**Background**

A regional education authority lends robots to pupils who are too ill to attend school. The pupil joins the class by video call from home, drives the robot about the school and turns its screen toward whoever is speaking. The authority buys by tender for all its schools and needs a telepresence robot: a wheeled base with a screen on a pole. Peripatetic teachers carry it between schools by car.

**Goals**

- A 10.1 inch screen, with the camera lens 0.9 to 1.25 m above the floor at every tilt.
- The pupil can turn the view at least 20° above and below level.
- At least 0.5 m/s on the level, and room to turn round in a 600 mm aisle.
- Ramps of 1 in 12 without tipping, and door sills of 10 mm.
- It stops by itself before a stair edge.
- One charge lasts ten hours: four of calls and six of waiting, with one hour of driving among them. It recharges within eight hours.
- One adult makes it compact without tools. Nothing may drop if they let go halfway, or if power fails.

**Constraints**

- At most 7 kg; at most 750 × 300 × 600 mm high in the car.
- With the base held, it withstands 40 N fore or aft on the pole 0.87 m above the floor, or 30 N at the screen's top edge.
- Dry indoor floors.
- The schools' wall docks have two contacts 68 mm apart, 57 mm above the floor, and an infrared beacon. Their loose chargers give 19 V through a 5.5 × 2.1 mm plug.
- 2,000 a year. The maker builds small electrical appliances, has no press shop, and assembles by hand at benches.

---

**What the aisle and the car boot decide**

Turning in a 600 mm aisle means turning on the spot, which a steered front wheel does only if it also drives and swings through 90°. It is simpler to drive two wheels on one axle and let a castor carry the nose. The nose reaches 265 mm ahead of the axle, so the robot turns within a 530 mm circle.

The lens must stay above 0.9 m, which puts the tilt axis at 0.8 m or more, and the screen reaches 156 mm above that axis. To travel under 600 mm high, a single telescope would have to shorten by 360 mm. Its outer tube would end under the tilt drive, at about 390 mm, and from the pole's foot at about 110 mm that leaves only 280 mm of tube. Two stages would fit, but they add play and need wires that change length. I fold the pole instead, at a knuckle 495 mm up.

If the lower pole stood upright at the nose, the screen, folded the same way, would reach some 180 mm further ahead and break the 750 mm limit. Over the axle there is no room: the drive motors leave 57 mm between their ends, and the steel riser under the pole is 60 mm wide. So the lower pole starts at the nose and leans back 26.5°, and the upper one leans forward 4.5°. Folded through 105°, the robot measures about 680 × 270 × 512 mm.

**Driving without lifting the nose**

I take 6 kg, with the centre of mass estimated 68 mm ahead of the axle and 275 mm up. On a 1 in 12 ramp the slope asks 4.9 N and rolling about 1.8 N. Speeding up at 0.7 m/s² adds 4.2 N. That makes 10.9 N × 0.07 m / 2 = 0.38 N m a wheel, briefly. The 37 mm spur gear motors give 0.35 N m continuously, and climbing steadily needs only 0.23.

More torque would do harm. The castor lifts at 9.81 × 68 / 275 = 2.4 m/s², or about 0.5 N m a wheel, so the bridges are limited to 0.4. Braking at 2.1 m/s² needs 0.44; there, and when an edge holds the wheels, the limit rises to 0.87 for a second at a time. The gearbox bearing carries the wheel's 20 N directly, 19 mm out from its face, a load that the motor's maker has still to confirm.

**A pole that takes a shove**

Forty newtons at 0.87 m give about 29 N m at the lower tube's end. The 24 × 46 mm section has a modulus near 1,450 mm³, so it sees about 20 MPa, and perhaps three times that beside a screw hole. It is extruded 6063-T6, and its bore also hides the wires and their plugs. An extrusion may be out by 0.3 mm, which would leave the pole rattling on its joints. Seven lands run along the bore, and I broach them to size for 48 mm at each end. The four die-cast spigots that enter 45 mm are milled parallel with 0.05 mm of play a side, and the front screw draws each against its lands.

The plastic shell carries none of this. The foot stands on a riser of 3 mm steel bolted to a 4 mm steel plate. At the plate the moment is about 33 N m over 100 mm of width: 6 × 33,000 / (100 × 4²) = 124 MPa of 235. A 3 mm plate would reach 220, which is too close. With no press shop, the sheet is laser-cut and bent, with inner radii of one thickness.

**A knuckle that neither rocks nor drops**

At the knuckle the 40 N gives 15 N m, and 30 N at the screen's top gives 18. Friction alone at that level would make folding a struggle, so a lock takes the shove and friction only holds the pole's weight. Four hardened 3 mm pins on a radius of 8.5 mm see 18 / (4 × 0.0085) = 530 N each, or 75 MPa in shear. They latch every 35°, and a thumb button withdraws them.

The mast asks an estimated 4.8 N m at most. Six disc springs, 1 mm thick, press two phenolic linings with 1,400 N: 2 × 1,400 × 0.25 × 0.013 = 9.1 N m. At a friction of 0.2 that leaves 7.3, and 5.2 after 0.4 mm of wear; discs of 0.8 mm, with 980 N, would leave only 5.1 when new. The price is a stiffer fold: lifting the mast takes up to 14 N m, or 31 N at the tilt drive. The linings still need a trial. Fork and tongue are A380 die castings with their working faces machined. The wires pass behind a 19 mm spool inside the tongue, so folding bends them gently.

**Turning the screen**

The screen unit weighs about 0.6 kg, centred some 50 mm ahead of the tilt axis: 0.3 N m. A spur gear motor would sag when power fails, so I use a worm gear motor of 1.5 N m and 18° a second. A hand on the screen would strip its teeth, so two tolerance rings slip at 1.2 N m together. The angle sensor is coupled to the screen's side of the rings and still reads true after a slip. Two steel horns stop the drum at the ends of its travel, which keeps the load out of the plastic pod.

**Seeing stairs**

Three range sensors look ahead in a 61° fan. Five floor sensors watch for edges, because one steep beam sees an edge too late at full speed. The outer front beams have lost all floor 150 mm ahead of the castor. From 0.73 m/s the robot would need two readings and braking: 0.73 × 0.02 + 0.73² / (2 × 2.1) = 0.1415 m, which leaves 8 mm. So the controller keeps to 0.55 m/s, which needs 0.55 × 0.02 + 0.55² / (2 × 2.1) = 0.083 m and leaves 67 mm. The steep beam has lost the floor 33 mm ahead, and stopping from 0.3 takes 27; where only that beam sees the floor, the limit is 0.2, which needs 0.2 × 0.02 + 0.2² / (2 × 2.1) = 0.014 m and leaves 19 mm. Where a sensor looks through a window, a rubber hood keeps its own light from bouncing back off the pane.

**Power, housings and wiring**

Four hours at 7 W, six at 3 W and an extra 9 W for one hour take an estimated 55 Wh. Six cells of 2.5 Ah would hold 55.5 Wh, with nothing left for ageing. I use cells of 3.5 Ah, which make 11.1 V × 7 Ah = 77.7 Wh in the same size. At 1 A they would charge for seven hours before the slow finish, so the charger gives 1.5 A, and draws about 1.2 A at 19 V. It is fed from the plug or from two rear contacts, which stand 3.5 mm proud so that they meet the dock first.

At 2,000 a year the housings earn moulds: ABS with 2.5 mm walls for the base, PC-ABS for the screen. They are split so that most draw without slides. Motors, castor, battery, computer, panel and audio parts are bought. Six wires climb the pole in a braid, as three harnesses with a plug pair in each tube, so base, pole and tilt drive are built apart.

**Assembly and service**

Most sensors and the windows go into the tub first. The loaded chassis plate drops in, then the shell goes on from above with six screws from below, then the wheels. The pole is built on the bench, plugged in and held by four screws at its foot. The tilt drive follows with the screen's back on it, held by three screws; the screen's electronics and display go in after that. The shell has to pass the pole's foot, so a new battery means taking off the pole, the shell and the main board above it: a workshop job.

**Check against the brief**

The model below still lacks two things, and they hold up its release: a front wheel that climbs 10 mm sills, and a stop button on the pole. Two questions at the end, on tipping among young children and on edges beside the robot, must be settled first too.

- Screen of 10.1 inch: met. Lens height: met, 1.03 to 1.10 m over the whole tilt.
- View: met, 25.5° above level and 27.5° below.
- Speed: met at 0.55 m/s, the limit set above, and 0.52 with the pack nearly empty at 9 V, but missed at 0.4 with the screen tilted down and at 0.2 on floors too dark or glossy for the outer beams: can the schools accept that? Aisle: met, 530 mm.
- Ramp: met on the estimated centre of mass, which allows about 13° in the worst direction: the slope takes 4.8° of that, and speeding up another 4.1°.
- Sills of 10 mm: missed. The 30 mm castor wheel needs about 56 N to mount one, and the wheels push with 25; the limit lies between 5 and 6 mm. A wheel that could do it would be about 53 mm across, and the chassis plate lies 43 mm above the floor. A 60 mm wheel needs about 22 N, but as a castor it would swing into the riser and out through the nose. An omni wheel of that size, with rollers round its rim instead of a swivel, must replace it, and the steep floor sensor must move aside. The drive wheels, with 48 N on them at the sill's edge, then need 48 N × 0.036 m / 2 = 0.86 N m each of their 0.87, and a grip of 0.6, so their climb has to be tested with a run-up. Until then, such sills need a small ramp.
- Stair edges: to be tested. The limits of 0.55 and 0.2 m/s leave 67 and 19 mm, but dark or glossy floors may return too little light. In reverse, at 0.25 m/s, it stops in 50 mm, and the rear beams have lost the floor 125 mm behind the axle.
- Ten hours: met on the estimated 55 Wh, since a pack aged to 80% still holds 0.8 × 77.7 = 62 Wh. Recharging: about six hours where the school's dock or charger gives 1.2 A, to be tested.
- Compact without tools: met, with a thumb on the button and up to 31 N at the tilt drive. Nothing drops: to be tested with the linings, which at a friction of 0.2 hold 2 × 1,400 × 0.2 × 0.013 = 7.3 N m against 4.8; the worm holds the screen.
- Mass: met, 6.0 kg, which leaves 1 kg for the front wheel and the stop button. Car size: met, about 680 × 270 × 512 mm.
- 40 N and 30 N: to be tested. Tube, plate and pins have margin, but I estimate 184 MPa at the riser's notches and 175 at the tilt bracket's, of 235.
- Dry floors: met; there are no seals, so it must not be hosed or soaked.
- Dock and charger: met in position and size, with contacts 68 mm apart and 57 mm up and a 5.5 × 2.1 mm socket; finding the dock is to be tested.

A light, narrow robot has weak spots. Standing free, it tips at about 59 N × 0.066 m / 1.1 m = 3.5 N on the screen's top. A child could pull it over. Within the 600 mm aisle four fold-out props would raise this only to about 59 N × 0.19 m / 1.1 m = 10 N, which a child can still beat, and people would trip over them. So the upper pole carries a label on each side that warns not to pull or lean on it, and the handbook must tell the schools to keep an adult near it among young children. Neither stops a child, so this risk stays open: the authority has yet to be asked whether a robot that tips so easily may stand among its younger pupils. No sensor looks sideways, from 49° to 136° off the nose. The robot turns on the spot at only 30° a second and cuts its drive at a sideways knock, but whether its castor can swing over an edge beside it must be worked out before release, and side sensors added if it can. There is no emergency button, only the rear power switch; a stop button high on the pole must halt the wheels. Its place, a circuit that cuts both bridges, and the way of its extra wires through the knuckle and the plug pairs have to be worked out.

design.py (build123d, millimetres) builds the pieces and their assembly, and ends with product, the parts list, where each made piece names the folder of its shop programs. Its other words: bodies: what moves as one, the first standing still; joins: how the copies of a body hold; joints: a tree, each at 0 in the pose drawn; after: joints that move first; holds_by: the pair that keeps a setting, or hand, or load; stops: copies that meet at the end of a range; rolls: how it runs on the floor; springs: their two ends; order: each copy with the way it comes from, and how far; show: about six seconds of the product at work; along: threaded on before the wire is fixed; yearly: how many are made in a year; spec: the ratings, loads, sizes and flows of such a product; drives: what moves each axis; harnesses: wires and cables with their ends, holds and runs, cut to length. Part 1 of 4:

FILE: design.py
"""Telepresence robot: two-wheel base, folding pole, tilting 10.1 inch screen."""

import math
from functools import cache
from itertools import accumulate

from build123d import *


# ---- Axes: x forward, y left, origin on the floor under the axle
WHEEL_R = 70
CASTOR_X, CASTOR_TRAIL, CASTOR_R = 210, 8, 15
KNUCKLE_X, KNUCKLE_Z = 15, 495
LOWER_LEAN, UPPER_LEAN = 26.5, 4.5
FOLD = 105
LOCK_STEP = 35
OVERTRAVEL = 0.5  # the cast stops lie within the lock's play of its first and last position, so it latches there
TILT_AHEAD, TILT_UP = 35, 445  # from the knuckle, along the upper tube
TILT_POSE = 15
TILT_BACK, TILT_DOWN = 30, 23  # from square to the upper tube

# ---- Base skin. One row a station, nose to rear, left side: keel, seam, crease, shoulder, crown, spine
WALL = 2.5
STATIONS = [
    ((240, 0, 33), (265, 0, 77), (248, 0, 108), (236, 0, 114), (223, 0, 119), (209, 0, 125)),
    ((235, 30, 33), (259, 36, 77), (243, 27, 108), (232, 22, 114), (220, 17, 119), (207, 12, 125)),
    ((217, 56, 31), (237, 66, 76), (224, 51, 110), (216, 42, 115), (208, 32, 121), (199, 21, 127)),
    ((184, 74, 28), (192, 90, 56), (184, 73, 113), (182, 58, 120), (179, 42, 128), (176, 26, 137)),
    ((135, 90, 25), (138, 106, 57), (134, 92, 116), (135, 71, 131), (136, 49, 145), (137, 27, 156)),
    ((92, 101, 22), (93, 116, 58), (90, 106, 119), (92, 82, 140), (94, 56, 160), (96, 27, 172)),
    ((60, 107, 19), (60, 121, 59), (58, 114, 126), (59, 87, 148), (61, 59, 172), (62, 27, 185)),
    ((30, 110, 18), (30, 122, 60), (30, 117, 143), (30, 89, 158), (30, 60, 181), (31, 28, 195)),
    ((0, 111, 17), (0, 122, 60), (0, 117, 149), (0, 89, 161), (0, 60, 184), (0, 28, 199)),
    ((-30, 110, 16), (-30, 121, 61), (-30, 116, 143), (-30, 88, 156), (-30, 59, 178), (-30, 28, 194)),
    ((-62, 108, 16), (-62, 119, 62), (-62, 114, 124), (-62, 86, 141), (-62, 58, 165), (-62, 28, 182)),
    ((-95, 104, 16), (-95, 115, 62), (-95, 111, 98), (-95, 84, 120), (-95, 56, 145), (-95, 28, 163)),
]
SEAM = [(-140, 80), (-101, 80), (-89, 62), (78, 59), (191, 55), (236, 77), (300, 77)]
RIDGE = [(-81, 45), (-79, 80), (-69, 117), (-48, 150), (-20, 176), (16, 198)]  # rear edge of the hump
SPINE = [(16, 198), (46, 191), (147, 152), (205, 127), (290, 127)]
KEEL = [(-59, 16), (58, 19), (290, 37)]
GUARD_R = 80.5  # the belly wraps the rear of the wheels
TAIL = [(56, -105, 93, 48), (82, -104, 91, 47), (109, -100, 86, 45), (135, -90, 76, 41), (161, -73, 58, 33), (184, -49, 33, 21), (192, -38, 22, 15)]  # z, rear x, half width, corner
TAIL_TOP = [(-120, 178), (30, 190)]
TUB_TAIL = [(44, -103, 91.5, 47), (90, -104.6, 94, 48)]
ARCH_R, ARCH_Y = 74, 101.5
FOOT_OPENING = [(148.5, 28), (215.5, 30.8), (225.3, 17.5)]
CHANNEL_L, CHANNEL_W, CHANNEL_BAR = 104, 48, (4.5, 1.2)  # the bar across each end: width, height
CHANNEL_RIB = 22  # a third, from the lower end
TOWERS = [(186, 60, 102), (108, 82, 117), (-87, 52, 110)]  # x, y, height of the joint to the shell
WINDOW = [(216, 63), (290, 63), (290, 75.5), (236.5, 75.5), (216, 65.5)]  # from the side; its ends follow the seam
WINDOW_T, WINDOW_GLUE, WINDOW_GATE_GAP, WINDOW_EYE = 1.2, 0.1, 0.5, (11, 8.8)  # the eyes pass the tub's wall behind the pane
REAR_WINDOW_Z, REAR_WINDOW_HALF, REAR_WINDOW_GAP, REAR_WINDOW_LAND = 69, 30, 0.5, (9, 2)  # the lands lie behind its ends and its foot
STRIP_Z, STRIP_W, STRIP_H = 57, 84, 4
PANEL_Z, SWITCH_Y, JACK_Y, CONTACT_Y = 57, -12, 13, 34  # across the rear panel
NICHE_HALF, NICHE_TOP, NICHE_DEPTH, SWITCH_DROP = 11.7, 8.5, 5.5, 2  # the rocker lies 0.7 under the panel
CONTACT_HEAD = 3.5  # the contacts are the first to meet a dock or a wall
CONTACT_SHANK, CONTACT_NUT_H, RING_TERMINAL_T = 11, 3.2, 0.8
SWITCH_TABS = 7
CASTOR_OPENING = 54  # the middle floor sensor looks through it too

# ---- Inside the base
DECK_Z, DECK_T = 47, 4
CHASSIS = [(-58, 20), (-67, 26), (-67, 64), (-33, 64), (-33, 97), (98, 97), (98, 70), (130, 70), (138, 50), (201, 50), (201, 19), (224, 14)]
CHASSIS_SCREWS = [(-46, 58), (48, 72), (124, 60)]
BOND_SCREW = (-58, -38)
SHEET_T, RISER_T = 2.5, 3  # motor brackets, riser; the inner bend radii are the same
MOTOR_Y, MOTOR_OFF, MOTOR_RING = 96.5, 7, 31  # 37 mm gearbox: six M3 on a 31 circle, shaft 7 off its middle
BRACKET_W, BRACKET_FOOT, BRACKET_TOP, BRACKET_SCREW = 62, 72, 99, (25, 82)
BATTERY_X, BATTERY, BATTERY_VOLTS = 70, (68, 112, 20), 11.1
STRAP_T, STRAP_W, STRAP_SCREW_Y, STRAP_END, PAD_T, PAD_SQUEEZE = 2, 24, 70, 77, 4, 1.2
TRAY_T, TRAY_H, TRAY_PLAY, TRAY_PEG_D, TRAY_PEG_Y, BATTERY_LEAD_X = 1.5, 19, 0.3, 5, 35, -22
RISER_HALF, RISER_FOOT, RISER_X, RISER_TOP = 30, 50, (145, 201), (-35, 14)
RISER_SCREWS = [(152, 43), (194, 43)]
TIE_MOUNTS = [(-28, 9), (-28, -9), (150, -9), (150, 11)]
LINER_T, WELL_TOP = 1, 54
BOARD_T, BOARD_CORNER = 1.6, 1
MAIN_BOARD, MAIN_HOLES, STANDOFF_H = (92, 110), (82, 100), 30
RANGE_BOARD, RANGE_HOLES = (26, 13), 19
NOSE_BOARD, NOSE_BOARD_AT = (46, 14), (236, 57)
DOCK_BOARD, DOCK_BOARD_AT = (50, 16), (-94.8, 75)
BOARD_PLAY = 0.15

# ---- Range sensors, the level ones with a cone of 25 degrees and the floor sensors with one of 18: x, y, z, heading
NOSE_SENSOR, CORNER_SENSOR = (251.6, 0, 70, 0), (247.4, 29, 70, 18)  # one fan of 61 degrees, as wide as the robot from 180 ahead
# A stop takes two readings of 10 ms, then braking at the 2.1 m/s2 that the tyres hold.
# The outer front beams have lost all floor 150 ahead of the castor; the robot stops in 83 from 0.55 m/s, its limit.
# The steep middle beam has lost it 33 ahead; the robot stops in 14 from 0.2 m/s, its limit on floors too dark or glossy for the outer beams.
# The rear beams have lost it 125 behind the axle; the robot stops in 50 from 0.25 m/s.
FRONT_CLIFF, REAR_CLIFF, CLIFF_DIP = (232.6, 53, 72, 40), (-57, 79, 37.5, 145), 15
MIDDLE_CLIFF, MIDDLE_DIP = (224.5, 0, 53.5), 70
REAR_PORT = (-73.5, -65.5, 80, 96)
SENSOR_L, SENSOR_W, SENSOR_H = 4.9, 2.5, 1
BARRIER, BARRIER_L, BARRIER_EYE, BARRIER_WEB, BARRIER_FLARE = (7, 4.6), 5.6, 2.2, 0.9, 13  # rubber hoods, pressed 0.1 to 0.3 by the window
NOSE_LEAN, FLOOR_LEAN, REAR_LEAN = 29.5, 10.5, 2  # of the windows, from square to the beams
SENSOR_SHEET_T, SENSOR_FOOT, SENSOR_HEEL, SENSOR_SCREW_X, SENSOR_NOTCH, SENSOR_PILOT = 1.5, 11.5, -15, -11, (6.5, 4.5), 1.8
MIDDLE_FOOT, MIDDLE_HEEL, MIDDLE_SCREW = MIDDLE_CLIFF[2] - DECK_Z, -34, (-28.5, 8)
MIDDLE_GAP = (8.3, -23.5, 3.5)  # round the castor's nut: half width, rear end, front end short of the board's middle

# ---- Wheels, measured outward from the centre plane
TYRE_IN, TYRE_OUT, RIM_R = 103, 128, 64.5
WEB_IN, WEB_OUT = 122.5, 125
RING_R, CAP_R, CAP_SEAT, CAP_TOP = 57.5, 40, 130, 135
HOOK_R, HOOK_W, HOOKS = 36, 8, 4
HUB_IN, HUB_D, HUB_FLANGE_D, HUB_FLANGE_T, HUB_PILOT_D, HUB_PCD, HUB_SET_SCREW = 104, 18, 34, 6, 12, 25, 111
SHAFT_D, SHAFT_FLAT, SHAFT_L, SHAFT_THREAD, SET_SCREW_L = 6, 2.5, 21, 7, 6
HUB_POCKET_D, END_WASHER_T = 8, 0.5
PRY_W, PRY_H = 6, 1  # the notch under the cap's rim

# ---- Pole. Sections are half outlines (forward, left); lengths run from the knuckle's axis
TUBE = [(-12, 17), (-9, 23), (7, 23), (12, 11)]
GROOVE = [(12, 5.5), (11.2, 4.5)]
TUBE_BORE = [(-10.5, 16.6), (-8.1, 21.5), (6, 21.5), (9.7, 12.6)]
TUBE_FROM, TUBE_TO, TUBE_SCREW = 53, 395, 15
STEADY_SCREW = 358  # a second screw on the front, near the tip of the foot's spigot
# Seven lands run along the bore. Their ends are broached to size, so the fit doesn't depend on the extrusion's 0.3 either way
LAND_H, LAND_SIZED, LAND_SIZED_L = 0.45, 0.2, 48
LANDS = [(9.7, 0, 9), (9.7, 10, 3), (-10.5, 13.5, 4)]  # on the front and the back: x, y, width
SIDE_LAND_W = 8
SPIGOT_L, SPIGOT_PLAY, SPIGOT_STOCK, SPIGOT_DRAFT, SPIGOT_LEAD = 45, 0.05, 0.3, 0.6, 2
CORE = [(-8.3, 14.1), (-6.1, 16.9), (3.2, 16.9), (5.5, 13.1)]  # cable way at a spigot's mouth
CORE_DRAFT = 1.1
COVER_FROM, COVER_TO = 370, 431
COVER_TOP = [(-34, 22), (-30, 26.5), (9.5, 26.5), (17.5, 5)]
COVER_HEM = [(-35.5, 24.5), (-31.5, 29.5), (11, 29.5), (18.5, 17)]
COVER_HOLE = 7.5
WARNING_LABEL, WARNING_AT = (11, 90, 0.2), 200  # on both flat sides of the upper tube
FOOT_TO, FOOT_FLANGE_T, FOOT_HEEL = 440, 7, -34
FOOT_SCREWS, FOOT_GUSSET_Y = [(-1.5, 11), (-25, 15)], 9
CABLE_HOLE_X, CABLE_HOLE_D = -1.5, 10

# ---- Knuckle
BARREL_R, KNUCKLE_CAP_R, KNUCKLE_CAP_Y = 15.5, 17, 34.6
TONGUE_HALF, FORK_FLOOR = 11.5, 17
# Six disc springs in series, pressed 1.35 in all, load the two linings with 1400 N: 2 x 1400 x 0.2 x 0.013 = 7.3 N m at a low friction.
# The mast asks 4.8 at the most, which the springs still give after 0.4 of wear.
WASHER_R, WASHER_T, CHEEK_STOCK = (10.8, 15.2), 1, 0.3
DISCS, DISC_D, DISC_BORE, DISC_T, DISC_H, DISC_ROOM = 6, 15, 8.2, 1, 1.075, 15.5  # each pressed down from 1.3
PRESSER_T, PRESSER_END, PRESSER_DOWEL = 2, 16, (3, 6, 10.4)  # two dowels: diameter, length, distance from the axis
SHIM_T, PIVOT_NUT_H = 0.5, 4
LINING_PILOT = WASHER_R[0] - 0.1
FORK_LEFT = TONGUE_HALF + WASHER_T
FORK_RIGHT = FORK_LEFT + PRESSER_T + 0.5  # the pressure bush floats
EAR_Y, BOSS_Y, BOSS_R, RECESS_Y, RECESS_R = 23, 30, 14.7, 19, 12.4
PIVOT_D, PIVOT_PLAY, PIVOT_PRESS, PIVOT_HEAD, PIVOT_END, PIVOT_THREAD = 8, 0.03, 0.04, (11, 1.5), 27.4, 6.5
PIVOT_BUSH, ROD_D, ROD_BORE, ROD_THREAD, LEAD_IN = (10, 20), 4, 4.2, 6, 0.4
LOCK_R, LOCK_PIN_D, LOCK_PIN_L, LOCK_HOLE_D, LOCK_TRAVEL = 8.5, 3, 16, 3.1, 5.5
LOCK_PLATE_D, LOCK_PLATE_T, LOCK_PLATE_SEAT = 23, 4, 1.7
BUTTON_R, BUTTON_Y, BUTTON_SEAT, BUTTON_WEB = 11, 36.1, 33.1, 1.5
SPRING_D, SPRING_WIRE, SPRING_L = 18.5, 1, 15.1
SPOOL_D, SPOOL_W = 19, 8  # three bundle diameters in radius
GUIDE_AT, GUIDE_SCREW_HEAD = 36, 4.6
SOCKET_PANEL, SOCKET_WINDOW = (8, 31, 50, 11.4), (3, 43, 47, 9.5)  # recesses in each socket's front: half width, from, to, floor
GUIDE, GUIDE_NOTCH, GUIDE_T = (-6.8, 4.2, 13), (-1, 9.5), 6  # back, front, half width
CLAMP_X, CLAMP_D, CLAMP_MOUTH = -4, 3.2, 2.4

# ---- Pod, about the tilt axis. Rows: x, half width, cheek height, half width of the top, half height
POD_WALL = 2.2
POD_ROWS = [(-84, 20, 5, 11, 10), (-56, 32, 16, 18, 30), (-24, 35, 19.5, 20, 35), (0, 36, 21, 21, 36.5)]
POD_REAR, POD_MOUTH, POD_LIP = -80, 23, (8, 39)
POD_BROW = (3, 21, 37.6)  # the bead over the mouth: rear end, half width, top
POD_SCREW, POD_ANCHOR = (-69, 12.5), (-51.5, -15.5)
DRUM = [(33.3, 0), (32.9, 19.5), (19.4, 31.3)]  # radius, y
DRUM_ARC, DRUM_WALL, DRUM_HUB_D, DRUM_HUB_Y = 102, 1.8, 17, 20.3
DRUM_FLOOR = DRUM[-1][1] - DRUM_WALL
# Two tolerance rings slip at 1.2 N m together: four times the screen's weight, and under the gearbox's 1.5.
# The potentiometer is coupled to the rocker, past the rings, so it reads the screen's true angle after a slip.
CLUTCH_D, CLUTCH_BORE, CLUTCH_L, CLUTCH_COLLAR, CLUTCH_RING_L = 10, 11, 9.2, 1, 8
POT_R, POT_H, POT_BORE, POT_FLAT = 9, 4, 10, 4
COUPLING_Y, COUPLING_D, COUPLING_FORK = (16, 19.1, 20.2, 24), 14, (10, 13)  # sleeve's end, flange's faces, fork's tips; the fork's radii
DRUM_RIB = (16, 2.4, 21, 2)  # reach, thickness, y of its edge, draft
NECK_D, NECK_END = 37, 41
NECK_SCREWS, NECK_THREAD, NECK_BUSH, NECK_BUSH_END = 20, 6, (13, 16.4), 29.5
WORM_HALF, WORM_HOLES = 12.5, [(8, 9), (8, -9), (-25, 9), (-25, -9)]  # 46 x 32 worm gearbox: M3 on 33 x 18
TILT_SHEET_T, SPIGOT_TOP, SPIGOT_DECK = 2.5, -21, 6
TILT_FOOT, TILT_FOOT_Y = (-56, -26), -21
TILT_UPRIGHT, HORN_R, HORN_BACKS = (-63, 14, 15), 34, (-27, -23)  # rear, front, half height; the upper and the lower stop
COLLAR_BLEND = (39, 28, 2.8)  # where the collar flares into the pod: from, to, width
SPIGOT_SCREWS, POD_CABLE = [(-36.5, 3.5), (-36.5, -4.5)], (-36.5, -12.5)
SPIGOT_PIPS, PIP_D = [(-42.5, 2), (-30.5, -16.5)], 3  # they clock the bracket
POT_ARM_T, POD_CABLE_D, GROMMET_HOLE = 2, 8, 5.5
POD_BOARD, POD_BOARD_X, POD_BOARD_HOLES, POD_STANDOFF = (35, 31), -46, [(-57.5, -8), (-34.5, -8)], 5

# ---- Screen unit: x across, y up, z forward from the tilt axis
SCREEN_W, SCREEN_TOP, SCREEN_BOTTOM, SCREEN_CORNER = 165, 156, -107, 12
SCREEN_BACK, SCREEN_SEAM, SCREEN_FACE, SCREEN_WALL = 48, 62, 68, 2
BACK_PANEL = (112, 137, -98)  # width, top, bottom
NECK_RIB = (26.5, 2.4, 42.5)  # four stand on the neck's cone: reach, thickness, z
CHIN_BACK = 30
CHIN_ROWS = [(CHIN_BACK, 35, -65, -100, 20, -114), (45.5, 37.5, -49, -102.5, 21, -123.5), (66, 38.5, -48, -103, 21.5, -124.5)]  # z, half width, top, knee, half width of the tip, tip
CHIN_SLOPE = 41
DISPLAY, DISPLAY_Y, PANEL, GLASS_T = (136, 217), 26, (143, 228, 3), 1  # 10.1 inch, 16:10
GLASS, TOUCH_X = (143, 231), -22  # the touch sensor's tail passes the panel's upper edge
TAPE_T = 0.5
BACK_BLISTER, CHIN_VENT = (8, -44, -30, 44.5), (32.5, -92, -84, 36)  # half width, from, to, z
BEZEL_SCREWS, BEZEL_POST = [(64, 146), (64, -97)], 60.5
CAMERA, CAMERA_Y, CAMERA_Z = (10, 8.5, 4), 146, 60
# The microphones lie in rubber boots at the top edge, 230 from the loudspeakers, which have closed boxes of their own and stand on foam.
MICROPHONE, MICROPHONE_AT, MICROPHONE_Z, BOOT_SQUEEZE = (6, 3.4), (40, 147), 60.3, 0.3
MICROPHONE_PORT, GASKET = 1.2, (3, 9, 2)  # bore, diameter, thickness before it is squeezed to 1.3
SPEAKER, SPEAKER_AT, SPEAKER_CONE, SPEAKER_GASKET_T = (31, 28, 15), (16.3, -82.5), 24, 1
POD_TIE, SCREEN_TIE = (-21, 7), 13.5
COMPUTER, COMPUTER_Y, COMPUTER_Z, COMPUTER_HOLES = (90, 70), 72, 55, (82, 62)
USB, USB_Y = (8.94, 3.26, 6.8), -22  # upright USB-C receptacle under the computer

# ---- Screw holes
M2_CLEAR, M2_5_CLEAR, M3_CLEAR, M4_CLEAR, M5_CLEAR = 2.4, 2.7, 3.4, 4.5, 5.5
ST2_2_CLEAR = 2.6
PILOT = {2.2: 1.7, 2.9: 2.3, 3.5: 2.8}

UP = (Align.CENTER, Align.CENTER, Align.MIN)
DOWN = (Align.CENTER, Align.CENTER, Align.MAX)
SIDES = (1, -1)


def tan(degrees):
    return math.tan(math.radians(degrees))


def polar(r, degrees):
    return r * math.cos(math.radians(degrees)), r * math.sin(math.radians(degrees))


def facing(origin, z_dir, x_dir=None):
    return Plane(origin, x_dir=x_dir, z_dir=z_dir).location


def dipped(degrees):
    return Rot(0, degrees, 0) * Plane.YZ.location


# ---- Frames
LEFT = Rot(-90, 0, 0)  # z points to the robot's left
RIGHT = Rot(90, 0, 0)
HALF_TURNS = [Rot(0, 0, 0), Rot(0, 0, 180)]
AXLES = [turn * Pos(0, 0, WHEEL_R) * LEFT for turn in HALF_TURNS]
LOWER = Pos(KNUCKLE_X, 0, KNUCKLE_Z) * Rot(0, -LOWER_LEAN, 0)
UPPER = Pos(KNUCKLE_X, 0, KNUCKLE_Z) * Rot(0, UPPER_LEAN, 0)
POD = UPPER * Pos(TILT_AHEAD, 0, TILT_UP)
HEAD = POD * Rot(0, -TILT_POSE, 0)
SCREEN = HEAD * Plane.YZ.location
CHIN = Pos(0, SCREEN_BOTTOM, SCREEN_SEAM) * Rot(CHIN_SLOPE, 0, 0)  # on the chin's seam, in the screen's frame
CHIN_SENSOR = CHIN * Pos(0, -9, -3)
CHANNEL = facing(((SPINE[1][0] + SPINE[2][0]) / 2, 0, (SPINE[1][1] + SPINE[2][1]) / 2), (SPINE[1][1] - SPINE[2][1], 0, SPINE[2][0] - SPINE[1][0]), (0, 1, 0))
PANEL_LEAN = (TUB_TAIL[0][1] - TUB_TAIL[1][1]) / (TUB_TAIL[1][0] - TUB_TAIL[0][0])
REAR_PANEL = facing((TUB_TAIL[0][1] - PANEL_LEAN * (PANEL_Z - TUB_TAIL[0][0]), 0, PANEL_Z), (-1, 0, -PANEL_LEAN), (0, 1, 0))
NOSE_PLACE = facing((NOSE_BOARD_AT[0], 0, NOSE_BOARD_AT[1]), (1, 0, 0), (0, 1, 0))
DOCK_PLACE = facing((DOCK_BOARD_AT[0], 0, DOCK_BOARD_AT[1]), (-1, 0, 0), (0, -1, 0))
SWITCH_PANEL = REAR_PANEL * Pos(SWITCH_Y, SWITCH_DROP, -NICHE_DEPTH)
*CORNER_PLACES, AHEAD_PLACE = [Pos(x, s * y, z) * Rot(0, 0, s * turn) * Plane.YZ.location
    for (x, y, z, turn), s in ((CORNER_SENSOR, 1), (CORNER_SENSOR, -1), (NOSE_SENSOR, 1))]
CLIFF_STANDS = [Pos(x, s * y, z) * Rot(0, 0, s * turn) for x, y, z, turn in (FRONT_CLIFF, REAR_CLIFF) for s in SIDES]
CLIFF_PLACES = [stand * dipped(CLIFF_DIP) for stand in CLIFF_STANDS]
MIDDLE_PLACE = Pos(MIDDLE_CLIFF) * dipped(MIDDLE_DIP)


# ---- Outlines and plain features
def paired(points):
    """Each point and its mirror image in y."""
    return [(p[0], s * p[1], *p[2:]) for p in points for s in SIDES]


def whole(half):
    """A closed outline from its left half."""
    return [*half, *[(x, -y) for x, y in reversed(half) if y]]


def inset(points, by):
    """The polygon with every side moved inward."""
    corners = [Vector(p) for p in points]
    ring = list(zip(corners[-1:] + corners[:-1], corners, corners[1:] + corners[:1]))
    turn = math.copysign(90, sum(a.cross(b).Z for a, b, _ in ring))
    moved = []
    for a, b, c in ring:
        m, n = ((q - p).normalized().rotate(Axis.Z, turn) for p, q in ((a, b), (b, c)))
        moved.append(b + (m + n) * (by / (1 + m.dot(n))))
    return [(p.X, p.Y) for p in moved]


def outline(points, plane=Plane.XY, radius=0):
    """A polygon face on the plane, with rounded corners."""
    clockwise = sum(Vector(a).cross(Vector(b)).Z for a, b in zip(points, [*points[1:], points[0]])) < 0
    with BuildSketch(plane) as sketch:
        Polygon(*(points[::-1] if clockwise else points), align=None)
        if radius:
            fillet(sketch.vertices(), radius)
    return sketch.sketch.face()


def level(z):
    return Plane.XY.offset(z)


def oblong(x0, x1, y0, y1):
    return [(x0, y0), (x1, y0), (x1, y1), (x0, y1)]


def lofted(faces, ruled=True):
    return Solid.make_loft([face.outer_wire() for face in faces], ruled)


def drafted(points, z0, z1, draft=1, radius=0):
    """A prism that has this outline at z0 and narrows toward z1."""
    shrink = abs(z1 - z0) * tan(draft)
    return lofted([outline(points, level(z0), radius), outline(inset(points, shrink), level(z1), radius)])


def across(profile, y0=-160, y1=160):
    """A side profile (x, z), or a face on the XZ plane, extruded from y0 to y1."""
    face = profile if isinstance(profile, Face) else outline(profile, Plane.XZ)
    return Solid.extrude(face.translate((0, y0, 0)), (0, y1 - y0, 0))


def peg(x, y, z0, z1, d, draft=0):
    """A round boss or hole of diameter d at z0 that widens toward z1 by the draft."""
    plane, height = Plane((x, y, z0), z_dir=(0, 0, z1 - z0)), abs(z1 - z0)
    return Solid.make_cone(d / 2, d / 2 + height * tan(draft), height, plane) if draft else Solid.make_cylinder(d / 2, height, plane)


def turned(profile, arc=360):
    """A profile (radius, z) revolved about z."""
    return Solid.revolve(outline(profile, Plane.XZ), arc, Axis.Z)


# ---- Base skin
def station_line(column):
    """One of the skin's lines, from the right rear round the nose to the left rear."""
    left = [Vector(row[column]) for row in STATIONS]
    return [Vector(p.X, -p.Y, p.Z) for p in left[:0:-1]] + left


def skin_normals(lines):
    """Outward normals of a band of lines that runs upward."""
    def along(points, i):
        steps = [(points[k + 1] - points[k]).normalized() for k in (i - 1, i) if 0 <= k < len(points) - 1]
        if len(steps) == 1 and len(points) > 2:
            inner = (points[2] - points[1] if i == 0 else points[-2] - points[-3]).normalized()
            return steps[0] * 3 - inner
        return sum(steps, Vector())
    return [[along(line, i).cross(along([other[i] for other in lines], k)).normalized() for i in range(len(line))] for k, line in enumerate(lines)]


def sunk(line, normals, depth):
    return [p - n * depth for p, n in zip(line, normals)]


def run_to(near, far, z):
    """Where the straight lines from near through far reach the height z."""
    return [a + (b - a) * ((z - a.Z) / (b.Z - a.Z)) for a, b in zip(near, far)]


def skinned(bands):
    """A solid of lofted bands, with a crease between each two."""
    guide = station_line(2)
    spacing = [0, *accumulate((b - a).length for a, b in zip(guide, guide[1:]))]
    rings = [[Wire([Edge.make_spline(line, parameters=spacing), Edge.make_line(line[-1], line[0])]) for line in band] for band in bands]
    faces = [face for band in rings for face in Shell.make_loft(band, len(band) == 2).faces()]
    return Solid(Shell([Face(rings[0][0]), *faces, Face(rings[-1][-1])])).fix()


def tail_body(rows, depth):
    """The lobe behind the hump, lofted through level sections."""
    sections = []
    for k, (z, rear, half, corner) in enumerate(rows):
        a, b = rows[max(k - 1, 0)], rows[min(k + 1, len(rows) - 1)]
        dx, dy = (depth * math.hypot(1, (b[i] - a[i]) / (b[0] - a[0])) for i in (1, 2))
        floor = depth * (k == 0)
        rear += floor * (b[1] - a[1]) / (b[0] - a[0])
        sections.append(outline(oblong(rear + dx, 12 - depth, dy - half, half - dy), level(z + floor), corner - dy))
    return lofted(sections, len(rows) == 2)


@cache
def shell_skin(depth=0):
    """The upper body, or what lies deeper than depth under its skin."""
    seam, *hump = (station_line(k) for k in range(1, 6))
    hump.append([b + (b - a) * 0.45 - Vector(0, 0, (b - a).Z * 0.2) for a, b in zip(*hump[-2:])])  # runs out above the spine's facets
    flank_n, hump_n = skin_normals([seam, hump[0]]), skin_normals(hump)
    hump_n[0] = [(m + n) / (1 + m.dot(n)) for m, n in zip(flank_n[1], hump_n[0])]
    hump = [sunk(line, normals, depth) for line, normals in zip(hump, hump_n)]
    hem = run_to(hump[0], sunk(seam, flank_n[0], depth), 52 - depth)
    side = inset([(RIDGE[0][0], 20), *RIDGE, *SPINE[1:], (SPINE[-1][0], 20)], depth)
    with BuildPart() as tail:
        add(tail_body(TAIL, depth))
        add(across([(x, z - depth) for x, z in TAIL_TOP] + [(30, 220), (-120, 220)]), mode=Mode.SUBTRACT)
    with BuildPart() as body:
        add(skinned([[hem, hump[0]], hump, [hump[-1], [Vector(p.X, p.Y, 230) for p in hump[-1]]]]))
        with BuildSketch(Plane.XZ):
            with BuildLine():
                Spline(*side[1:len(RIDGE) + 1])
                Polyline(*side[len(RIDGE):], *side[:2])
            make_face()
        extrude(amount=150, both=True, mode=Mode.INTERSECT)
        add(tail.part)
    return body.part


@cache
def tub_skin(depth=0):
    """The lower body, or what lies deeper than depth under its skin."""
    lines = [station_line(0), station_line(1)]
    keel, seam = (sunk(line, normals, depth) for line, normals in zip(lines, skin_normals(lines)))
    guard = [(x, WHEEL_R + z) for x, z in (polar(GUARD_R, 187), polar(GUARD_R, 205))]
    side = inset([(guard[0][0] - 2, 110), *guard, *KEEL, (KEEL[-1][0], 110)], depth)
    with BuildPart() as body:
        add(skinned([[run_to(seam, keel, 10), run_to(keel, seam, 84 + depth)]]))
        with BuildSketch(Plane.XZ):
            with BuildLine():
                ThreePointArc(*side[1:4])
                Polyline(*side[3:], *side[:2])
            make_face()
        extrude(amount=150, both=True, mode=Mode.INTERSECT)
        add(tail_body(TUB_TAIL, depth))
    return body.part


def beyond_seam(z):
    """All between the base's seam and the height z."""
    return across([*SEAM, (SEAM[-1][0], z), (SEAM[0][0], z)], -180, 180)


def arches(open_below):
    """The room of both wheels; the shell's arches run out downward with draft."""
    with BuildSketch(Plane.XZ) as arch:
        with Locations((0, WHEEL_R)):
            Circle(ARCH_R)
        if open_below:
            x, z = polar(ARCH_R, 4)
            Polygon((x, WHEEL_R + z), (-x, WHEEL_R + z), (-x - 2, 30), (x + 2, 30), align=None)
    return [across(arch.sketch.face(), s * ARCH_Y, s * 180) for s in SIDES]


def pane_outline():
    """The front pane stands on its sill, with room for its gate under the rail."""
    (_, sill), _, (_, rail), *_ = WINDOW
    return [(x, sill if k < 2 else min(z, rail - WINDOW_GATE_GAP)) for k, (x, z) in enumerate(inset(WINDOW, WINDOW_GLUE))]


def window_notch(way, play=0):
    """The outline of the front (1) window, drawn out along y, or of the rear (-1) window, drawn out along x."""
    if way > 0:
        return across(pane_outline() if play else WINDOW)
    return rear_notch(REAR_WINDOW_HALF - play, REAR_WINDOW_Z)


def rear_notch(half, z):
    """Open at the tub's rim; it widens upward and outward."""
    flare = 20 * tan(5)
    return lofted([outline([(-w, z), (w, z), (w + flare, z + 20), (-w - flare, z + 20)], Plane.YZ.offset(x)) for x, w in ((-99, half), (-154, half + 1))])


def window_rebate(way):
    # Each pane lies flush in a rebate, bonded over all of its back but the eyes
    return window_notch(way) - tub_skin(WINDOW_T + WINDOW_GLUE)


def window_eyes():
    """What the five front sensors, and the dock board behind, look through."""
    (w, h), z = (side / 2 for side in WINDOW_EYE), NOSE_SENSOR[2]
    mouths = [(place * Pos(0, 0, BOARD_T + SENSOR_H + BARRIER_L - WALL / 4)).position for place in (AHEAD_PLACE, *CORNER_PLACES, *CLIFF_PLACES[:2])]
    front = [Plane.YZ * drafted(oblong(p.Y - w, p.Y + w, z - h, z + h), p.X - 12, p.X + 12, -0.6, 1) for p in mouths]
    return [*front, rear_notch(REAR_WINDOW_HALF - REAR_WINDOW_LAND[0], REAR_WINDOW_Z + REAR_WINDOW_LAND[1])]


def strip_slot(play=0):
    """The light strip's slot, which widens forward."""
    with BuildPart() as slot:
        for x, more in ((230, -0.7 - play), (270, 0.7 - play)):
            with BuildSketch(Plane.YZ.offset(x)), Locations((0, STRIP_Z)):
                SlotOverall(STRIP_W + more, STRIP_H + more)
        loft()
        add(tub_skin(WALL + 2), mode=Mode.SUBTRACT)
    return slot.part


def panel_openings(outward=3):
    """Rocker switch cut-out 19.2 x 13 (0.2 longer in this thick a wall), M8 barrel socket and two M4 contact studs."""
    with BuildPart() as openings:
        with BuildSketch(Plane(SWITCH_PANEL).offset(-WALL - 0.5)):
            Rectangle(19.4, 13)
        extrude(amount=WALL + 0.5 + NICHE_DEPTH + outward, dir=(-1, 0, 0))
        with BuildSketch(Plane(REAR_PANEL).offset(-WALL - 0.5)):
            with Locations((JACK_Y, 0)):
                Circle(4.15)
            with GridLocations(2 * CONTACT_Y, 0, 2, 1):
                Circle(2.15)
        extrude(amount=WALL + 0.5 + outward, dir=(-1, 0, 0))
    return openings.part


def switch_niche(depth=0, down=20, outward=5):
    # Open downward, so that a finger reaches the rocker and a wall doesn't
    half, top = NICHE_HALF + depth, NICHE_TOP + depth
    wide = half + (top + down) * tan(1.5)
    return SWITCH_PANEL * Solid.extrude(outline([(-half, -top), (half, -top), (wide, down), (-wide, down)], level(-depth)), (0, 0, NICHE_DEPTH + depth + outward))


def rear_ports(more=0):
    # The rear floor sensors look out of the belly, under the tail
    x0, x1, y0, y1 = REAR_PORT
    return [drafted(inset(oblong(x0, x1, s * y0, s * y1), -more), TUB_TAIL[0][0] - 0.5, 15, -3, 2) for s in SIDES]


def upright_boards():
    return [(DOCK_PLACE, DOCK_BOARD), *[(place, RANGE_BOARD) for place in (*CORNER_PLACES, AHEAD_PLACE)]]


def board_keeper(place, size):
    # The shell's rib that keeps an upright board down in its slots
    top = size[1] / 2 + 3 * BOARD_PLAY
    return place * Rot(-90, 0, 0) * drafted(oblong(-0.5, 0.5, -40, 2.5), top, top + 60, -0.6)


def board_posts(place, size):
    """Two slotted posts in which an upright board stands."""
    half, foot = size[0] / 2, -size[1] / 2
    with BuildPart() as posts:
        for s in SIDES:
            add(drafted(oblong(s * (half - 1.4), s * (half + 1.5), -BOARD_T - 1.5, 1.5), foot + 9, foot - 40, -0.6))
    return place * Rot(-90, 0, 0) * posts.part


def board_slot(place, size):
    """The board's room in its posts, and in the wall where a corner reaches it."""
    half, foot = size[0] / 2 + BOARD_PLAY, -size[1] / 2
    return place * Rot(-90, 0, 0) * drafted(oblong(-half, half, -BOARD_T - BOARD_PLAY, BOARD_PLAY), foot, foot + 10, -0.6)


def tower_bores():
    return [peg(x, y, z - WALL, 5, 7.4, 1) for x, y, z in paired(TOWERS)]


def cliff_screws():
    """The tops of the bosses under the floor sensors' brackets."""
    return [(stand * Pos(SENSOR_SCREW_X, s * RANGE_HOLES / 2, -SENSOR_FOOT)).position for stand in CLIFF_STANDS for s in SIDES]


# ---- Base mouldings
def make_upper_shell():
    with BuildPart() as room:
        add(shell_skin(WALL))
        add([peg(x, y, z, 200, 7, 0.6) for x, y, z in paired(TOWERS)], mode=Mode.SUBTRACT)
        add([board_keeper(*board) for board in upright_boards()], mode=Mode.SUBTRACT)
    with BuildPart() as shell:
        add(shell_skin())
        add(room.part, mode=Mode.SUBTRACT)
        add(beyond_seam(0), mode=Mode.SUBTRACT)
        add(arches(True), mode=Mode.SUBTRACT)
        with BuildSketch(level(112)):
            add(outline(whole(FOOT_OPENING), radius=2))
            with Locations((CHANNEL.position.X - 0.5, 0)):
                RectangleRounded(CHANNEL_L - 18, CHANNEL_W - 9.5, 2)
        extrude(amount=100, mode=Mode.SUBTRACT)
        add([peg(x, y, z, z + 13, PILOT[3.5], -0.5) for x, y, z in paired(TOWERS)], mode=Mode.SUBTRACT)
    return shell.part


@cache
def tub_wall():
    with BuildPart() as wall:
        add(tub_skin())
        add(tub_skin(WALL), mode=Mode.SUBTRACT)
        add(beyond_seam(200), mode=Mode.SUBTRACT)
    return wall.part


def make_tub():
    boards = [*upright_boards(), (NOSE_PLACE, NOSE_BOARD)]
    with BuildPart() as fittings:
        add([peg(x, y, z + 2, 10, 11, 1) for x, y, z in paired(TOWERS)])
        add([peg(x, y, DECK_Z - DECK_T, 10, 7, 0.6) for x, y in paired(CHASSIS_SCREWS)])
        add([peg(p.X, p.Y, p.Z, 10, 4.6, 0.6) for p in cliff_screws()])
        add(peg(CASTOR_X, 0, DECK_Z - DECK_T - 0.5, 20, CASTOR_OPENING + 3, 1))
        for x, y in CHASSIS_SCREWS:  # floor ribs tie the bosses
            add(drafted(oblong(x - 0.6, x + 0.6, 20 * (x < 0), y), 27 + x / 20, 10, -0.6))
            add(drafted(oblong(x - 0.6, x + 0.6, -20 * (x < 0), -y), 27 + x / 20, 10, -0.6))
        for s in SIDES:  # wheel wells
            add(drafted(oblong(-85, 77, s * (ARCH_Y - 2.4), s * (ARCH_Y - 0.9)), WELL_TOP, 10, -0.6))
        for board in boards:
            add(board_posts(*board))
        add(Solid.make_box(440, 300, 76, Plane((-140, -150, 0))) - tub_skin(WALL / 2), mode=Mode.SUBTRACT)
    with BuildPart() as tub:
        add(tub_wall())
        add(arches(False), mode=Mode.SUBTRACT)
        add(fittings.part)
        add([board_slot(*board) for board in boards], mode=Mode.SUBTRACT)
        add([window_rebate(1), window_rebate(-1)], mode=Mode.SUBTRACT)
        add(window_eyes(), mode=Mode.SUBTRACT)
        add(switch_niche(WALL, 10, -1))
        add([switch_niche(), strip_slot()], mode=Mode.SUBTRACT)
        add(panel_openings(), mode=Mode.SUBTRACT)
        add(tower_bores(), mode=Mode.SUBTRACT)
        add([peg(x, y, z, z + 3, 7.4, 8) for x, y, z in paired(TOWERS)], mode=Mode.SUBTRACT)
        add([peg(x, y, z + 1, z - 4, 4) for x, y, z in paired(TOWERS)], mode=Mode.SUBTRACT)
        add([peg(x, y, DECK_Z - DECK_T, 22 + x / 20, PILOT[3.5], -0.5) for x, y in paired(CHASSIS_SCREWS)], mode=Mode.SUBTRACT)
        add([peg(p.X, p.Y, p.Z, p.Z - 6.5, PILOT[2.2]) for p in cliff_screws()], mode=Mode.SUBTRACT)
        add(rear_ports(), mode=Mode.SUBTRACT)
        add(peg(CASTOR_X, 0, DECK_Z - DECK_T, 20, CASTOR_OPENING, 1), mode=Mode.SUBTRACT)
    return tub.part


def light_barrier(lean):
    # Parts the emitter's light from the receiver's all the way to the window; two lips straddle the sensor
    reach, web = 2 * BARRIER_L, BARRIER_WEB / 2
    with BuildPart() as barrier:
        add(drafted(oblong(-BARRIER[0] / 2, BARRIER[0] / 2, -BARRIER[1] / 2, BARRIER[1] / 2), 0, reach, -BARRIER_FLARE, 1))
        for s in SIDES:
            add(drafted(oblong(-SENSOR_L / 2, SENSOR_L / 2, s * SENSOR_W / 2, s * BARRIER[1] / 2), 0, -SENSOR_H, 3))
            add(lofted([outline(oblong(s * (web - z * tan(1)), s * (web + BARRIER_EYE + more), -BARRIER_EYE / 2 - more, BARRIER_EYE / 2 + more), level(z), 0.4)
                        for z, more in ((0, 0), (reach, reach * tan(BARRIER_FLARE)))]), mode=Mode.SUBTRACT)
        split(bisect_by=Plane((0, 0, BARRIER_L), z_dir=(0, tan(lean), -1)))
    return barrier.part


def make_light_barrier():
    return light_barrier(REAR_LEAN)


def make_floor_barrier():
    return light_barrier(FLOOR_LEAN)


def make_nose_barrier():
    return light_barrier(NOSE_LEAN)


def window(way):
    with BuildPart() as pane:
        add(tub_wall())
        add(window_notch(way, WINDOW_GLUE), mode=Mode.INTERSECT)
        add(tub_skin(WINDOW_T), mode=Mode.SUBTRACT)
        add(Pos(0, 0, -REAR_WINDOW_GAP) * beyond_seam(200), mode=Mode.SUBTRACT)
    return pane.part


def make_front_window():
    return window(1)


def make_rear_window():
    return window(-1)


def make_light_strip():
    with BuildPart() as strip:
        add(strip_slot(0.16))
        add(tub_skin(), mode=Mode.INTERSECT)
        add(tub_skin(WALL + 0.5), mode=Mode.SUBTRACT)
    return strip.part


def make_channel_insert():
    rim = oblong(-CHANNEL_W / 2, CHANNEL_W / 2, -CHANNEL_L / 2, CHANNEL_L / 2)
    trough = oblong(5 - CHANNEL_W / 2, CHANNEL_W / 2 - 5, 7 - CHANNEL_L / 2, CHANNEL_L / 2 - 7)
    with BuildPart() as insert:
        add(drafted(rim, 0, 3, 3, 4))
        fillet(insert.edges().group_by(Axis.Z)[-1], 1.2)
        for s in SIDES:
            bar = oblong(2 - CHANNEL_W / 2, CHANNEL_W / 2 - 2, s * (CHANNEL_L / 2 - 2), s * (CHANNEL_L / 2 - 2 - CHANNEL_BAR[0]))
            add(drafted(bar, 3, 3 + CHANNEL_BAR[1], 20, 1.5))
            add(drafted(inset(bar, 0.8), 0, 1.5, 10, 0.8), mode=Mode.SUBTRACT)
        add(drafted(trough, 0, -WALL, 3, 3))
        add(drafted(inset(trough, 2.2), 0, 4, -20, 2), mode=Mode.SUBTRACT)
        with Locations((0, CHANNEL_RIB - CHANNEL_L / 2)):
            add(drafted(oblong(2 - CHANNEL_W / 2, CHANNEL_W / 2 - 2, -1.3, 1.3), 0, 3 + CHANNEL_BAR[1], 3, 0.8))
    return insert.part


def foot_cover_body(depth=0):
    return lofted([outline(inset(whole(half), depth), level(-s), 3.5 - depth) for half, s in ((COVER_TOP, COVER_FROM), (COVER_HEM, COVER_TO))])


def foot_cover_holes():
    """The heads of the tube's screws stand in these holes and keep the cover in place; they clamp only metal."""
    return [place * peg(0, 0, 0.8, 10, COVER_HOLE, 1) for place in pole_screws(TUBE_SCREW - TUBE_TO)]


def make_foot_cover():
    with BuildPart() as room:
        add(foot_cover_body(WALL))
        split(bisect_by=level(-COVER_FROM - WALL), keep=Keep.BOTTOM)
    with BuildPart() as cover:
        add(foot_cover_body())
        chamfer(cover.edges().group_by(Axis.Z)[-1], 1)
        add(room.part, mode=Mode.SUBTRACT)
        extrude(outline(inset(whole(TUBE + GROOVE), -0.2), level(1 - COVER_FROM)), -WALL - 1, mode=Mode.SUBTRACT)
        add(foot_cover_holes(), mode=Mode.SUBTRACT)
    return cover.part


# ---- Chassis and sheet metal
def bent(points, t, plane):
    """The section of a sheet of thickness t whose middle follows the points, with inner bend radius t."""
    first, last = ((Vector(b) - Vector(a)).normalized().rotate(Axis.Z, 90) for a, b in (points[:2], points[-2:]))
    normals = [(Vector(b) - Vector(a)).normalized().rotate(Axis.Z, 90) for a, b in zip(points, points[1:])]
    mitres = [first, *(m + n for m, n in zip(normals, normals[1:])), last]
    left, right = ([Vector(p) + m * s * t / 2 for p, m in zip(points, mitres)] for s in SIDES)
    with BuildSketch(plane) as section:
        add(outline([(p.X, p.Y) for p in left + right[::-1]]))
        for m, n, a, b in zip(normals, normals[1:], left[1:], right[1:]):
            for corner, radius in zip((a, b) if m.cross(n).Z > 0 else (b, a), (t, 2 * t)):
                fillet(section.vertices().sort_by_distance(corner)[0], radius)
    return section.sketch.face()


def deck_screws():
    """The M4 screws that hold pieces on the chassis, each with the thickness of what it holds."""
    brackets = [(s * BRACKET_SCREW[0], BRACKET_SCREW[1], SHEET_T) for s in SIDES]
    return paired([*brackets, *[(x, y, RISER_T) for x, y in RISER_SCREWS], (BATTERY_X, STRAP_SCREW_Y, STRAP_T)])


def standoff_places():
    return paired([(BATTERY_X + s * MAIN_HOLES[0] / 2, MAIN_HOLES[1] / 2) for s in SIDES])


def middle_sensor_screws():
    return paired([(MIDDLE_CLIFF[0] + MIDDLE_SCREW[0], MIDDLE_SCREW[1])])


def deck_threads():
    return [*[(x, y, 4) for x, y, _ in deck_screws()], (*BOND_SCREW, 4), *[(x, y, 3) for x, y in (*standoff_places(), *middle_sensor_screws())]]


def motor_holes():
    """About the motor's shaft; four of the gearbox's six holes are used."""
    return [(x, y - MOTOR_OFF) for x, y in (polar(MOTOR_RING / 2, a) for a in (30, 150, 210, 330))]


def chassis_blank():
    with BuildPart() as plate:
        with BuildSketch(level(DECK_Z)):
            add(outline(whole(CHASSIS), radius=4))
            with Locations(paired(CHASSIS_SCREWS)):
                Circle(M4_CLEAR / 2, mode=Mode.SUBTRACT)
            with Locations((CASTOR_X, 0)):
                Circle(4.2, mode=Mode.SUBTRACT)
            with Locations(paired([(BATTERY_X, TRAY_PEG_Y)])):
                Circle(TRAY_PEG_D / 2 + 0.2, mode=Mode.SUBTRACT)
        extrude(amount=-DECK_T)
    return plate.part

def make_chassis_plate():
    with BuildPart() as plate:
        add(chassis_blank())
        for x, y, d in deck_threads():
            with Locations((x, y, DECK_Z)):
                Hole(d / 2)
    return plate.part


def make_motor_bracket():
    y, z, half = MOTOR_Y + SHEET_T / 2, DECK_Z + SHEET_T / 2, BRACKET_W / 2
    with BuildPart() as bracket:
        extrude(bent([(BRACKET_FOOT, z), (y, z), (y, BRACKET_TOP)], SHEET_T, Plane.YZ), half, both=True)
        chamfer(bracket.edges().filter_by(Axis.Y).group_by(Axis.Z)[-1], 12)
        with BuildSketch(Plane(AXLES[0]).offset(MOTOR_Y)):
            Circle(6.15)
            with Locations(motor_holes()):
                Circle(M3_CLEAR / 2)
        extrude(amount=SHEET_T, mode=Mode.SUBTRACT)
        add([peg(s * BRACKET_SCREW[0], BRACKET_SCREW[1], DECK_Z, DECK_Z + SHEET_T, M4_CLEAR) for s in SIDES], mode=Mode.SUBTRACT)
    return bracket.part


def make_wheel_well_liner():
    with BuildPart() as liner:
        with BuildSketch():
            Circle(ARCH_R + 2)
            split(bisect_by=Plane.XZ.offset(WELL_TOP + 0.5 - WHEEL_R))
            with Locations((0, -MOTOR_OFF)):
                Circle(19, mode=Mode.SUBTRACT)
        extrude(amount=LINER_T)
    return liner.part


def make_riser():
    y, top, foot, bend = RISER_HALF - RISER_T / 2, -FOOT_TO - RISER_T / 2, DECK_Z + RISER_T / 2, 2 * RISER_T
    shoulders = [(LOWER * Pos(x, 0, top - bend)).position for x in RISER_TOP]
    cheek = [(x, foot + bend) for x in RISER_X] + [(p.X, p.Z) for p in shoulders[::-1]]
    with BuildPart() as riser:
        saddle = bent([(-y, top - bend), (-y, top), (y, top), (y, top - bend)], RISER_T, Plane(LOWER * Plane.YZ.offset(RISER_TOP[0]).location))
        extrude(saddle, RISER_TOP[1] - RISER_TOP[0], dir=Plane(LOWER).x_dir)
        for s in SIDES:
            add(across(cheek, s * (RISER_HALF - RISER_T), s * RISER_HALF))
            extrude(bent([(s * y, foot + bend), (s * y, foot), (s * RISER_FOOT, foot)], RISER_T, Plane.YZ.offset(RISER_X[0])), RISER_X[1] - RISER_X[0],
                dir=(1, 0, 0))
        add([peg(x, y, DECK_Z, DECK_Z + RISER_T, 5) for x, y in paired(RISER_SCREWS)], mode=Mode.SUBTRACT)
        with BuildSketch(Plane(LOWER).offset(-FOOT_TO)):
            with Locations(paired(FOOT_SCREWS)):
                Circle(M5_CLEAR / 2)
            with Locations((CABLE_HOLE_X, 0)):
                Circle(CABLE_HOLE_D / 2 + 0.7)
        extrude(amount=-RISER_T, mode=Mode.SUBTRACT)
    return riser.part


def sensor_bracket_bend(dip, foot):
    """(x, z) of the bend's centre, and how far the upright's flat reaches below the board's middle."""
    r, (cos, sin) = 2 * SENSOR_SHEET_T, polar(1, dip)
    z = r - foot
    x = (z * sin - r) / cos
    return x, z, -x * sin - z * cos


def leaning_bracket(dip, foot, heel):
    """Leans a range board toward the floor; the board's socket reaches through the notch."""
    t, (notch, top), (x, z, low) = SENSOR_SHEET_T, SENSOR_NOTCH, sensor_bracket_bend(dip, foot)
    centre, out, along = Vector(x, z), Vector(polar(1, -dip)), Vector(polar(low + top, 90 - dip))
    with BuildPart() as bracket:
        with BuildSketch(Plane.XZ):
            with BuildLine():
                inner = CenterArc(centre, t, -90, 90 - dip)
                outer = CenterArc(centre, 2 * t, -90, 90 - dip)
                Polyline(inner @ 1, inner @ 1 + along, inner @ 1 + along + out * t, outer @ 1)
                Polyline(inner @ 0, (heel, t - foot), (heel, -foot), outer @ 0)
            make_face()
        extrude(amount=RANGE_BOARD[0] / 2, both=True)
        with BuildSketch(Plane(dipped(dip))):
            with Locations((0, top)):
                RectangleRounded(2 * notch, 4 * top, 1)
            with Locations(range_board_holes()):
                Circle(SENSOR_PILOT / 2)
        extrude(amount=-t, mode=Mode.SUBTRACT)
    return bracket.part


def make_sensor_bracket():
    with BuildPart() as bracket:
        add(leaning_bracket(CLIFF_DIP, SENSOR_FOOT, SENSOR_HEEL))
        add([peg(SENSOR_SCREW_X, s * RANGE_HOLES / 2, -SENSOR_FOOT, SENSOR_SHEET_T - SENSOR_FOOT, ST2_2_CLEAR) for s in SIDES], mode=Mode.SUBTRACT)
    return bracket.part


def make_middle_sensor_bracket():
    """Straddles the castor's nut, and aims its board through the castor's opening."""
    half, rear, short = MIDDLE_GAP
    front = [(dipped(MIDDLE_DIP) * Pos(0, -short, depth)).position for depth in (8, -3)]
    with BuildPart() as bracket:
        add(leaning_bracket(MIDDLE_DIP, MIDDLE_FOOT, MIDDLE_HEEL))
        add(across([(rear, 0), (rear, -MIDDLE_FOOT - 1), *[(p.X, p.Z) for p in front]], -half, half), mode=Mode.SUBTRACT)
        add([peg(x, y, -MIDDLE_FOOT, SENSOR_SHEET_T - MIDDLE_FOOT, M3_CLEAR) for x, y in paired([MIDDLE_SCREW])], mode=Mode.SUBTRACT)
    return bracket.part


def make_battery_tray():
    """Keeps the pack off all metal; two hollow pegs stand in the chassis."""
    room = inset(oblong(-BATTERY[0] / 2, BATTERY[0] / 2, -BATTERY[1] / 2, BATTERY[1] / 2), -TRAY_PLAY)
    with BuildPart() as tray:
        add(drafted(inset(room, -TRAY_T), 0, TRAY_H, -1, 0.8 + TRAY_T))
        add(drafted(room, TRAY_T, TRAY_H + 1, -1, 0.8), mode=Mode.SUBTRACT)
        add([peg(0, s * TRAY_PEG_Y, 0, -3, TRAY_PEG_D, -3) for s in SIDES])
        add([peg(0, s * TRAY_PEG_Y, TRAY_T, TRAY_T - 3, TRAY_PEG_D - 2.4, -3) for s in SIDES], mode=Mode.SUBTRACT)
        add(Pos(BATTERY_LEAD_X, 0, 0) * across([(-5, 7), (5, 7), (7, TRAY_H + 1), (-7, TRAY_H + 1)], 0, BATTERY[1]), mode=Mode.SUBTRACT)
    return tray.part


def make_battery_strap():
    y, foot = BATTERY[1] / 2 + TRAY_PLAY + TRAY_T + 0.7 + STRAP_T / 2, DECK_Z + STRAP_T / 2
    top = foot + TRAY_T + BATTERY[2] + PAD_T - PAD_SQUEEZE
    with BuildPart() as strap:
        extrude(bent([(-STRAP_END, foot), (-y, foot), (-y, top), (y, top), (y, foot), (STRAP_END, foot)], STRAP_T, Plane.YZ), STRAP_W / 2, both=True)
        add([peg(0, s * STRAP_SCREW_Y, DECK_Z, DECK_Z + STRAP_T, 5) for s in SIDES], mode=Mode.SUBTRACT)
    return strap.part


def make_battery_pad():
    with BuildPart() as pad:
        with BuildSketch():
            RectangleRounded(STRAP_W, BATTERY[1] - 20, 2)
        extrude(amount=PAD_T)
    return pad.part


def make_charging_contact():
    with BuildPart() as contact:
        add(turned([(0, CONTACT_HEAD), (4.5, CONTACT_HEAD), (5, CONTACT_HEAD - 0.5), (5, 0), (1.5, 0), (1.5, -1.5), (2, -1.5),
                    (2, 0.5 - CONTACT_SHANK), (1.5, -CONTACT_SHANK), (0, -CONTACT_SHANK)]))
    return contact.part


# ---- Wheels
def hub_screws():
    return [polar(HUB_PCD / 2, 30 + 120 * k) for k in range(3)]


def d_bore():
    """For a 6 mm motor shaft, 5.5 over its flat, which lies toward -x."""
    with BuildSketch() as bore:
        Circle(SHAFT_D / 2 + 0.01)
        split(bisect_by=Plane.YZ.offset(-SHAFT_FLAT - 0.02))
    return bore.sketch.face()


def make_wheel_hub():
    """The D bore drives it, the end screw keeps it on, and the set screw takes up the play."""
    neck, flange, pilot, under = HUB_D / 2, HUB_FLANGE_D / 2, HUB_PILOT_D / 2 - 0.1, WEB_IN - HUB_FLANGE_T
    bore, mouth, pocket, floor = SHAFT_FLAT, SHAFT_D / 2 + LEAD_IN, HUB_POCKET_D / 2, MOTOR_Y + SHAFT_L
    with BuildPart() as hub:
        add(turned([(bore, HUB_IN + mouth - bore), (mouth, HUB_IN), (neck - 0.5, HUB_IN), (neck, HUB_IN + 0.5), (neck, under), (flange, under),
                    (flange, WEB_IN), (pilot, WEB_IN), (pilot, WEB_OUT - 0.5), (pilot - 0.5, WEB_OUT), (pocket, WEB_OUT), (pocket, floor), (bore, floor)]))
        extrude(Rot(0, 0, -90) * d_bore(), WEB_OUT, dir=(0, 0, 1), mode=Mode.SUBTRACT)
        add([peg(x, y, under, WEB_IN, 4) for x, y in hub_screws()], mode=Mode.SUBTRACT)
        add(Pos(0, 0, HUB_SET_SCREW) * LEFT * peg(0, 0, 0, HUB_D, 4), mode=Mode.SUBTRACT)
    return hub.part


def hook_ring(profile, wide):
    return [Rot(0, 0, 360 / HOOKS * k) * across(profile, -wide / 2, wide / 2) for k in range(HOOKS)]


def make_wheel():
    with BuildPart() as wheel:
        add(turned([(HUB_PILOT_D / 2, WEB_IN), (RIM_R - 3, WEB_IN), (RIM_R - 2.5, TYRE_IN), (RIM_R, TYRE_IN), (RIM_R - 0.5, WEB_OUT), (HUB_PILOT_D / 2, WEB_OUT)]))
        add(turned([(19, WEB_IN), (20.6, WEB_IN), (20.45, WEB_IN - 8), (19.15, WEB_IN - 8)]))
        with PolarLocations(0, 6, 15):
            add(drafted(oblong(19.8, RIM_R - 2, -0.8, 0.8), WEB_IN, WEB_IN - 7.5))
        add([peg(x, y, WEB_IN, WEB_OUT, M4_CLEAR) for x, y in hub_screws()], mode=Mode.SUBTRACT)
        add(hook_ring(oblong(HOOK_R - 2.4, HOOK_R + 0.1, WEB_IN - 1, WEB_OUT + 1), HOOK_W + 0.6), mode=Mode.SUBTRACT)
    return wheel.part


def make_tyre():
    crown = (TYRE_IN + TYRE_OUT) / 2
    with BuildPart() as tyre:
        with BuildSketch(Plane.XZ) as section:
            with BuildLine():
                ThreePointArc((WHEEL_R - 1.5, TYRE_IN), (WHEEL_R, crown), (WHEEL_R - 1.5, TYRE_OUT))
                Polyline((WHEEL_R - 1.5, TYRE_OUT), (RING_R + 0.6, TYRE_OUT + 1), (RING_R + 0.6, WEB_OUT), (RIM_R - 0.5, WEB_OUT), (RIM_R, TYRE_IN),
                    (WHEEL_R - 1.5, TYRE_IN))
            make_face()
            fillet(section.vertices().sort_by_distance((WHEEL_R, TYRE_OUT))[0], 4)
            fillet(section.vertices().sort_by_distance((WHEEL_R, TYRE_IN))[0], 2.5)
        revolve(axis=Axis.Z)
    return tyre.part


def make_wheel_ring():
    bore, edge = HOOK_R + 0.9, TYRE_OUT + 1
    with BuildPart() as ring:
        add(turned([(RING_R, WEB_OUT), (RING_R - 0.15, edge), (CAP_R + 0.45, CAP_SEAT + 2), (CAP_R + 0.4, CAP_SEAT), (bore + 0.1, CAP_SEAT), (bore, WEB_OUT),
                    (bore + 1.8, WEB_OUT), (bore + 2, CAP_SEAT - 2), (CAP_R + 1.5, CAP_SEAT - 2), (CAP_R + 3, CAP_SEAT - 0.5), (RING_R - 2.1, edge - 1.7),
                    (RING_R - 2, WEB_OUT)]))
    return ring.part


def pry_notch():
    """A screwdriver's blade goes in at the rim and under it."""
    low, high = CAP_SEAT - 1, CAP_SEAT + PRY_H
    return [Rot(0, 0, 45) * drafted(oblong(x, CAP_R + 1, -half, half), z0, z1, draft)
            for x, half, z0, z1, draft in ((CAP_R - 3.2, PRY_W / 2 + 0.3, low, high, 3), (CAP_R - 1.2, PRY_W / 2, high, CAP_TOP, -3))]
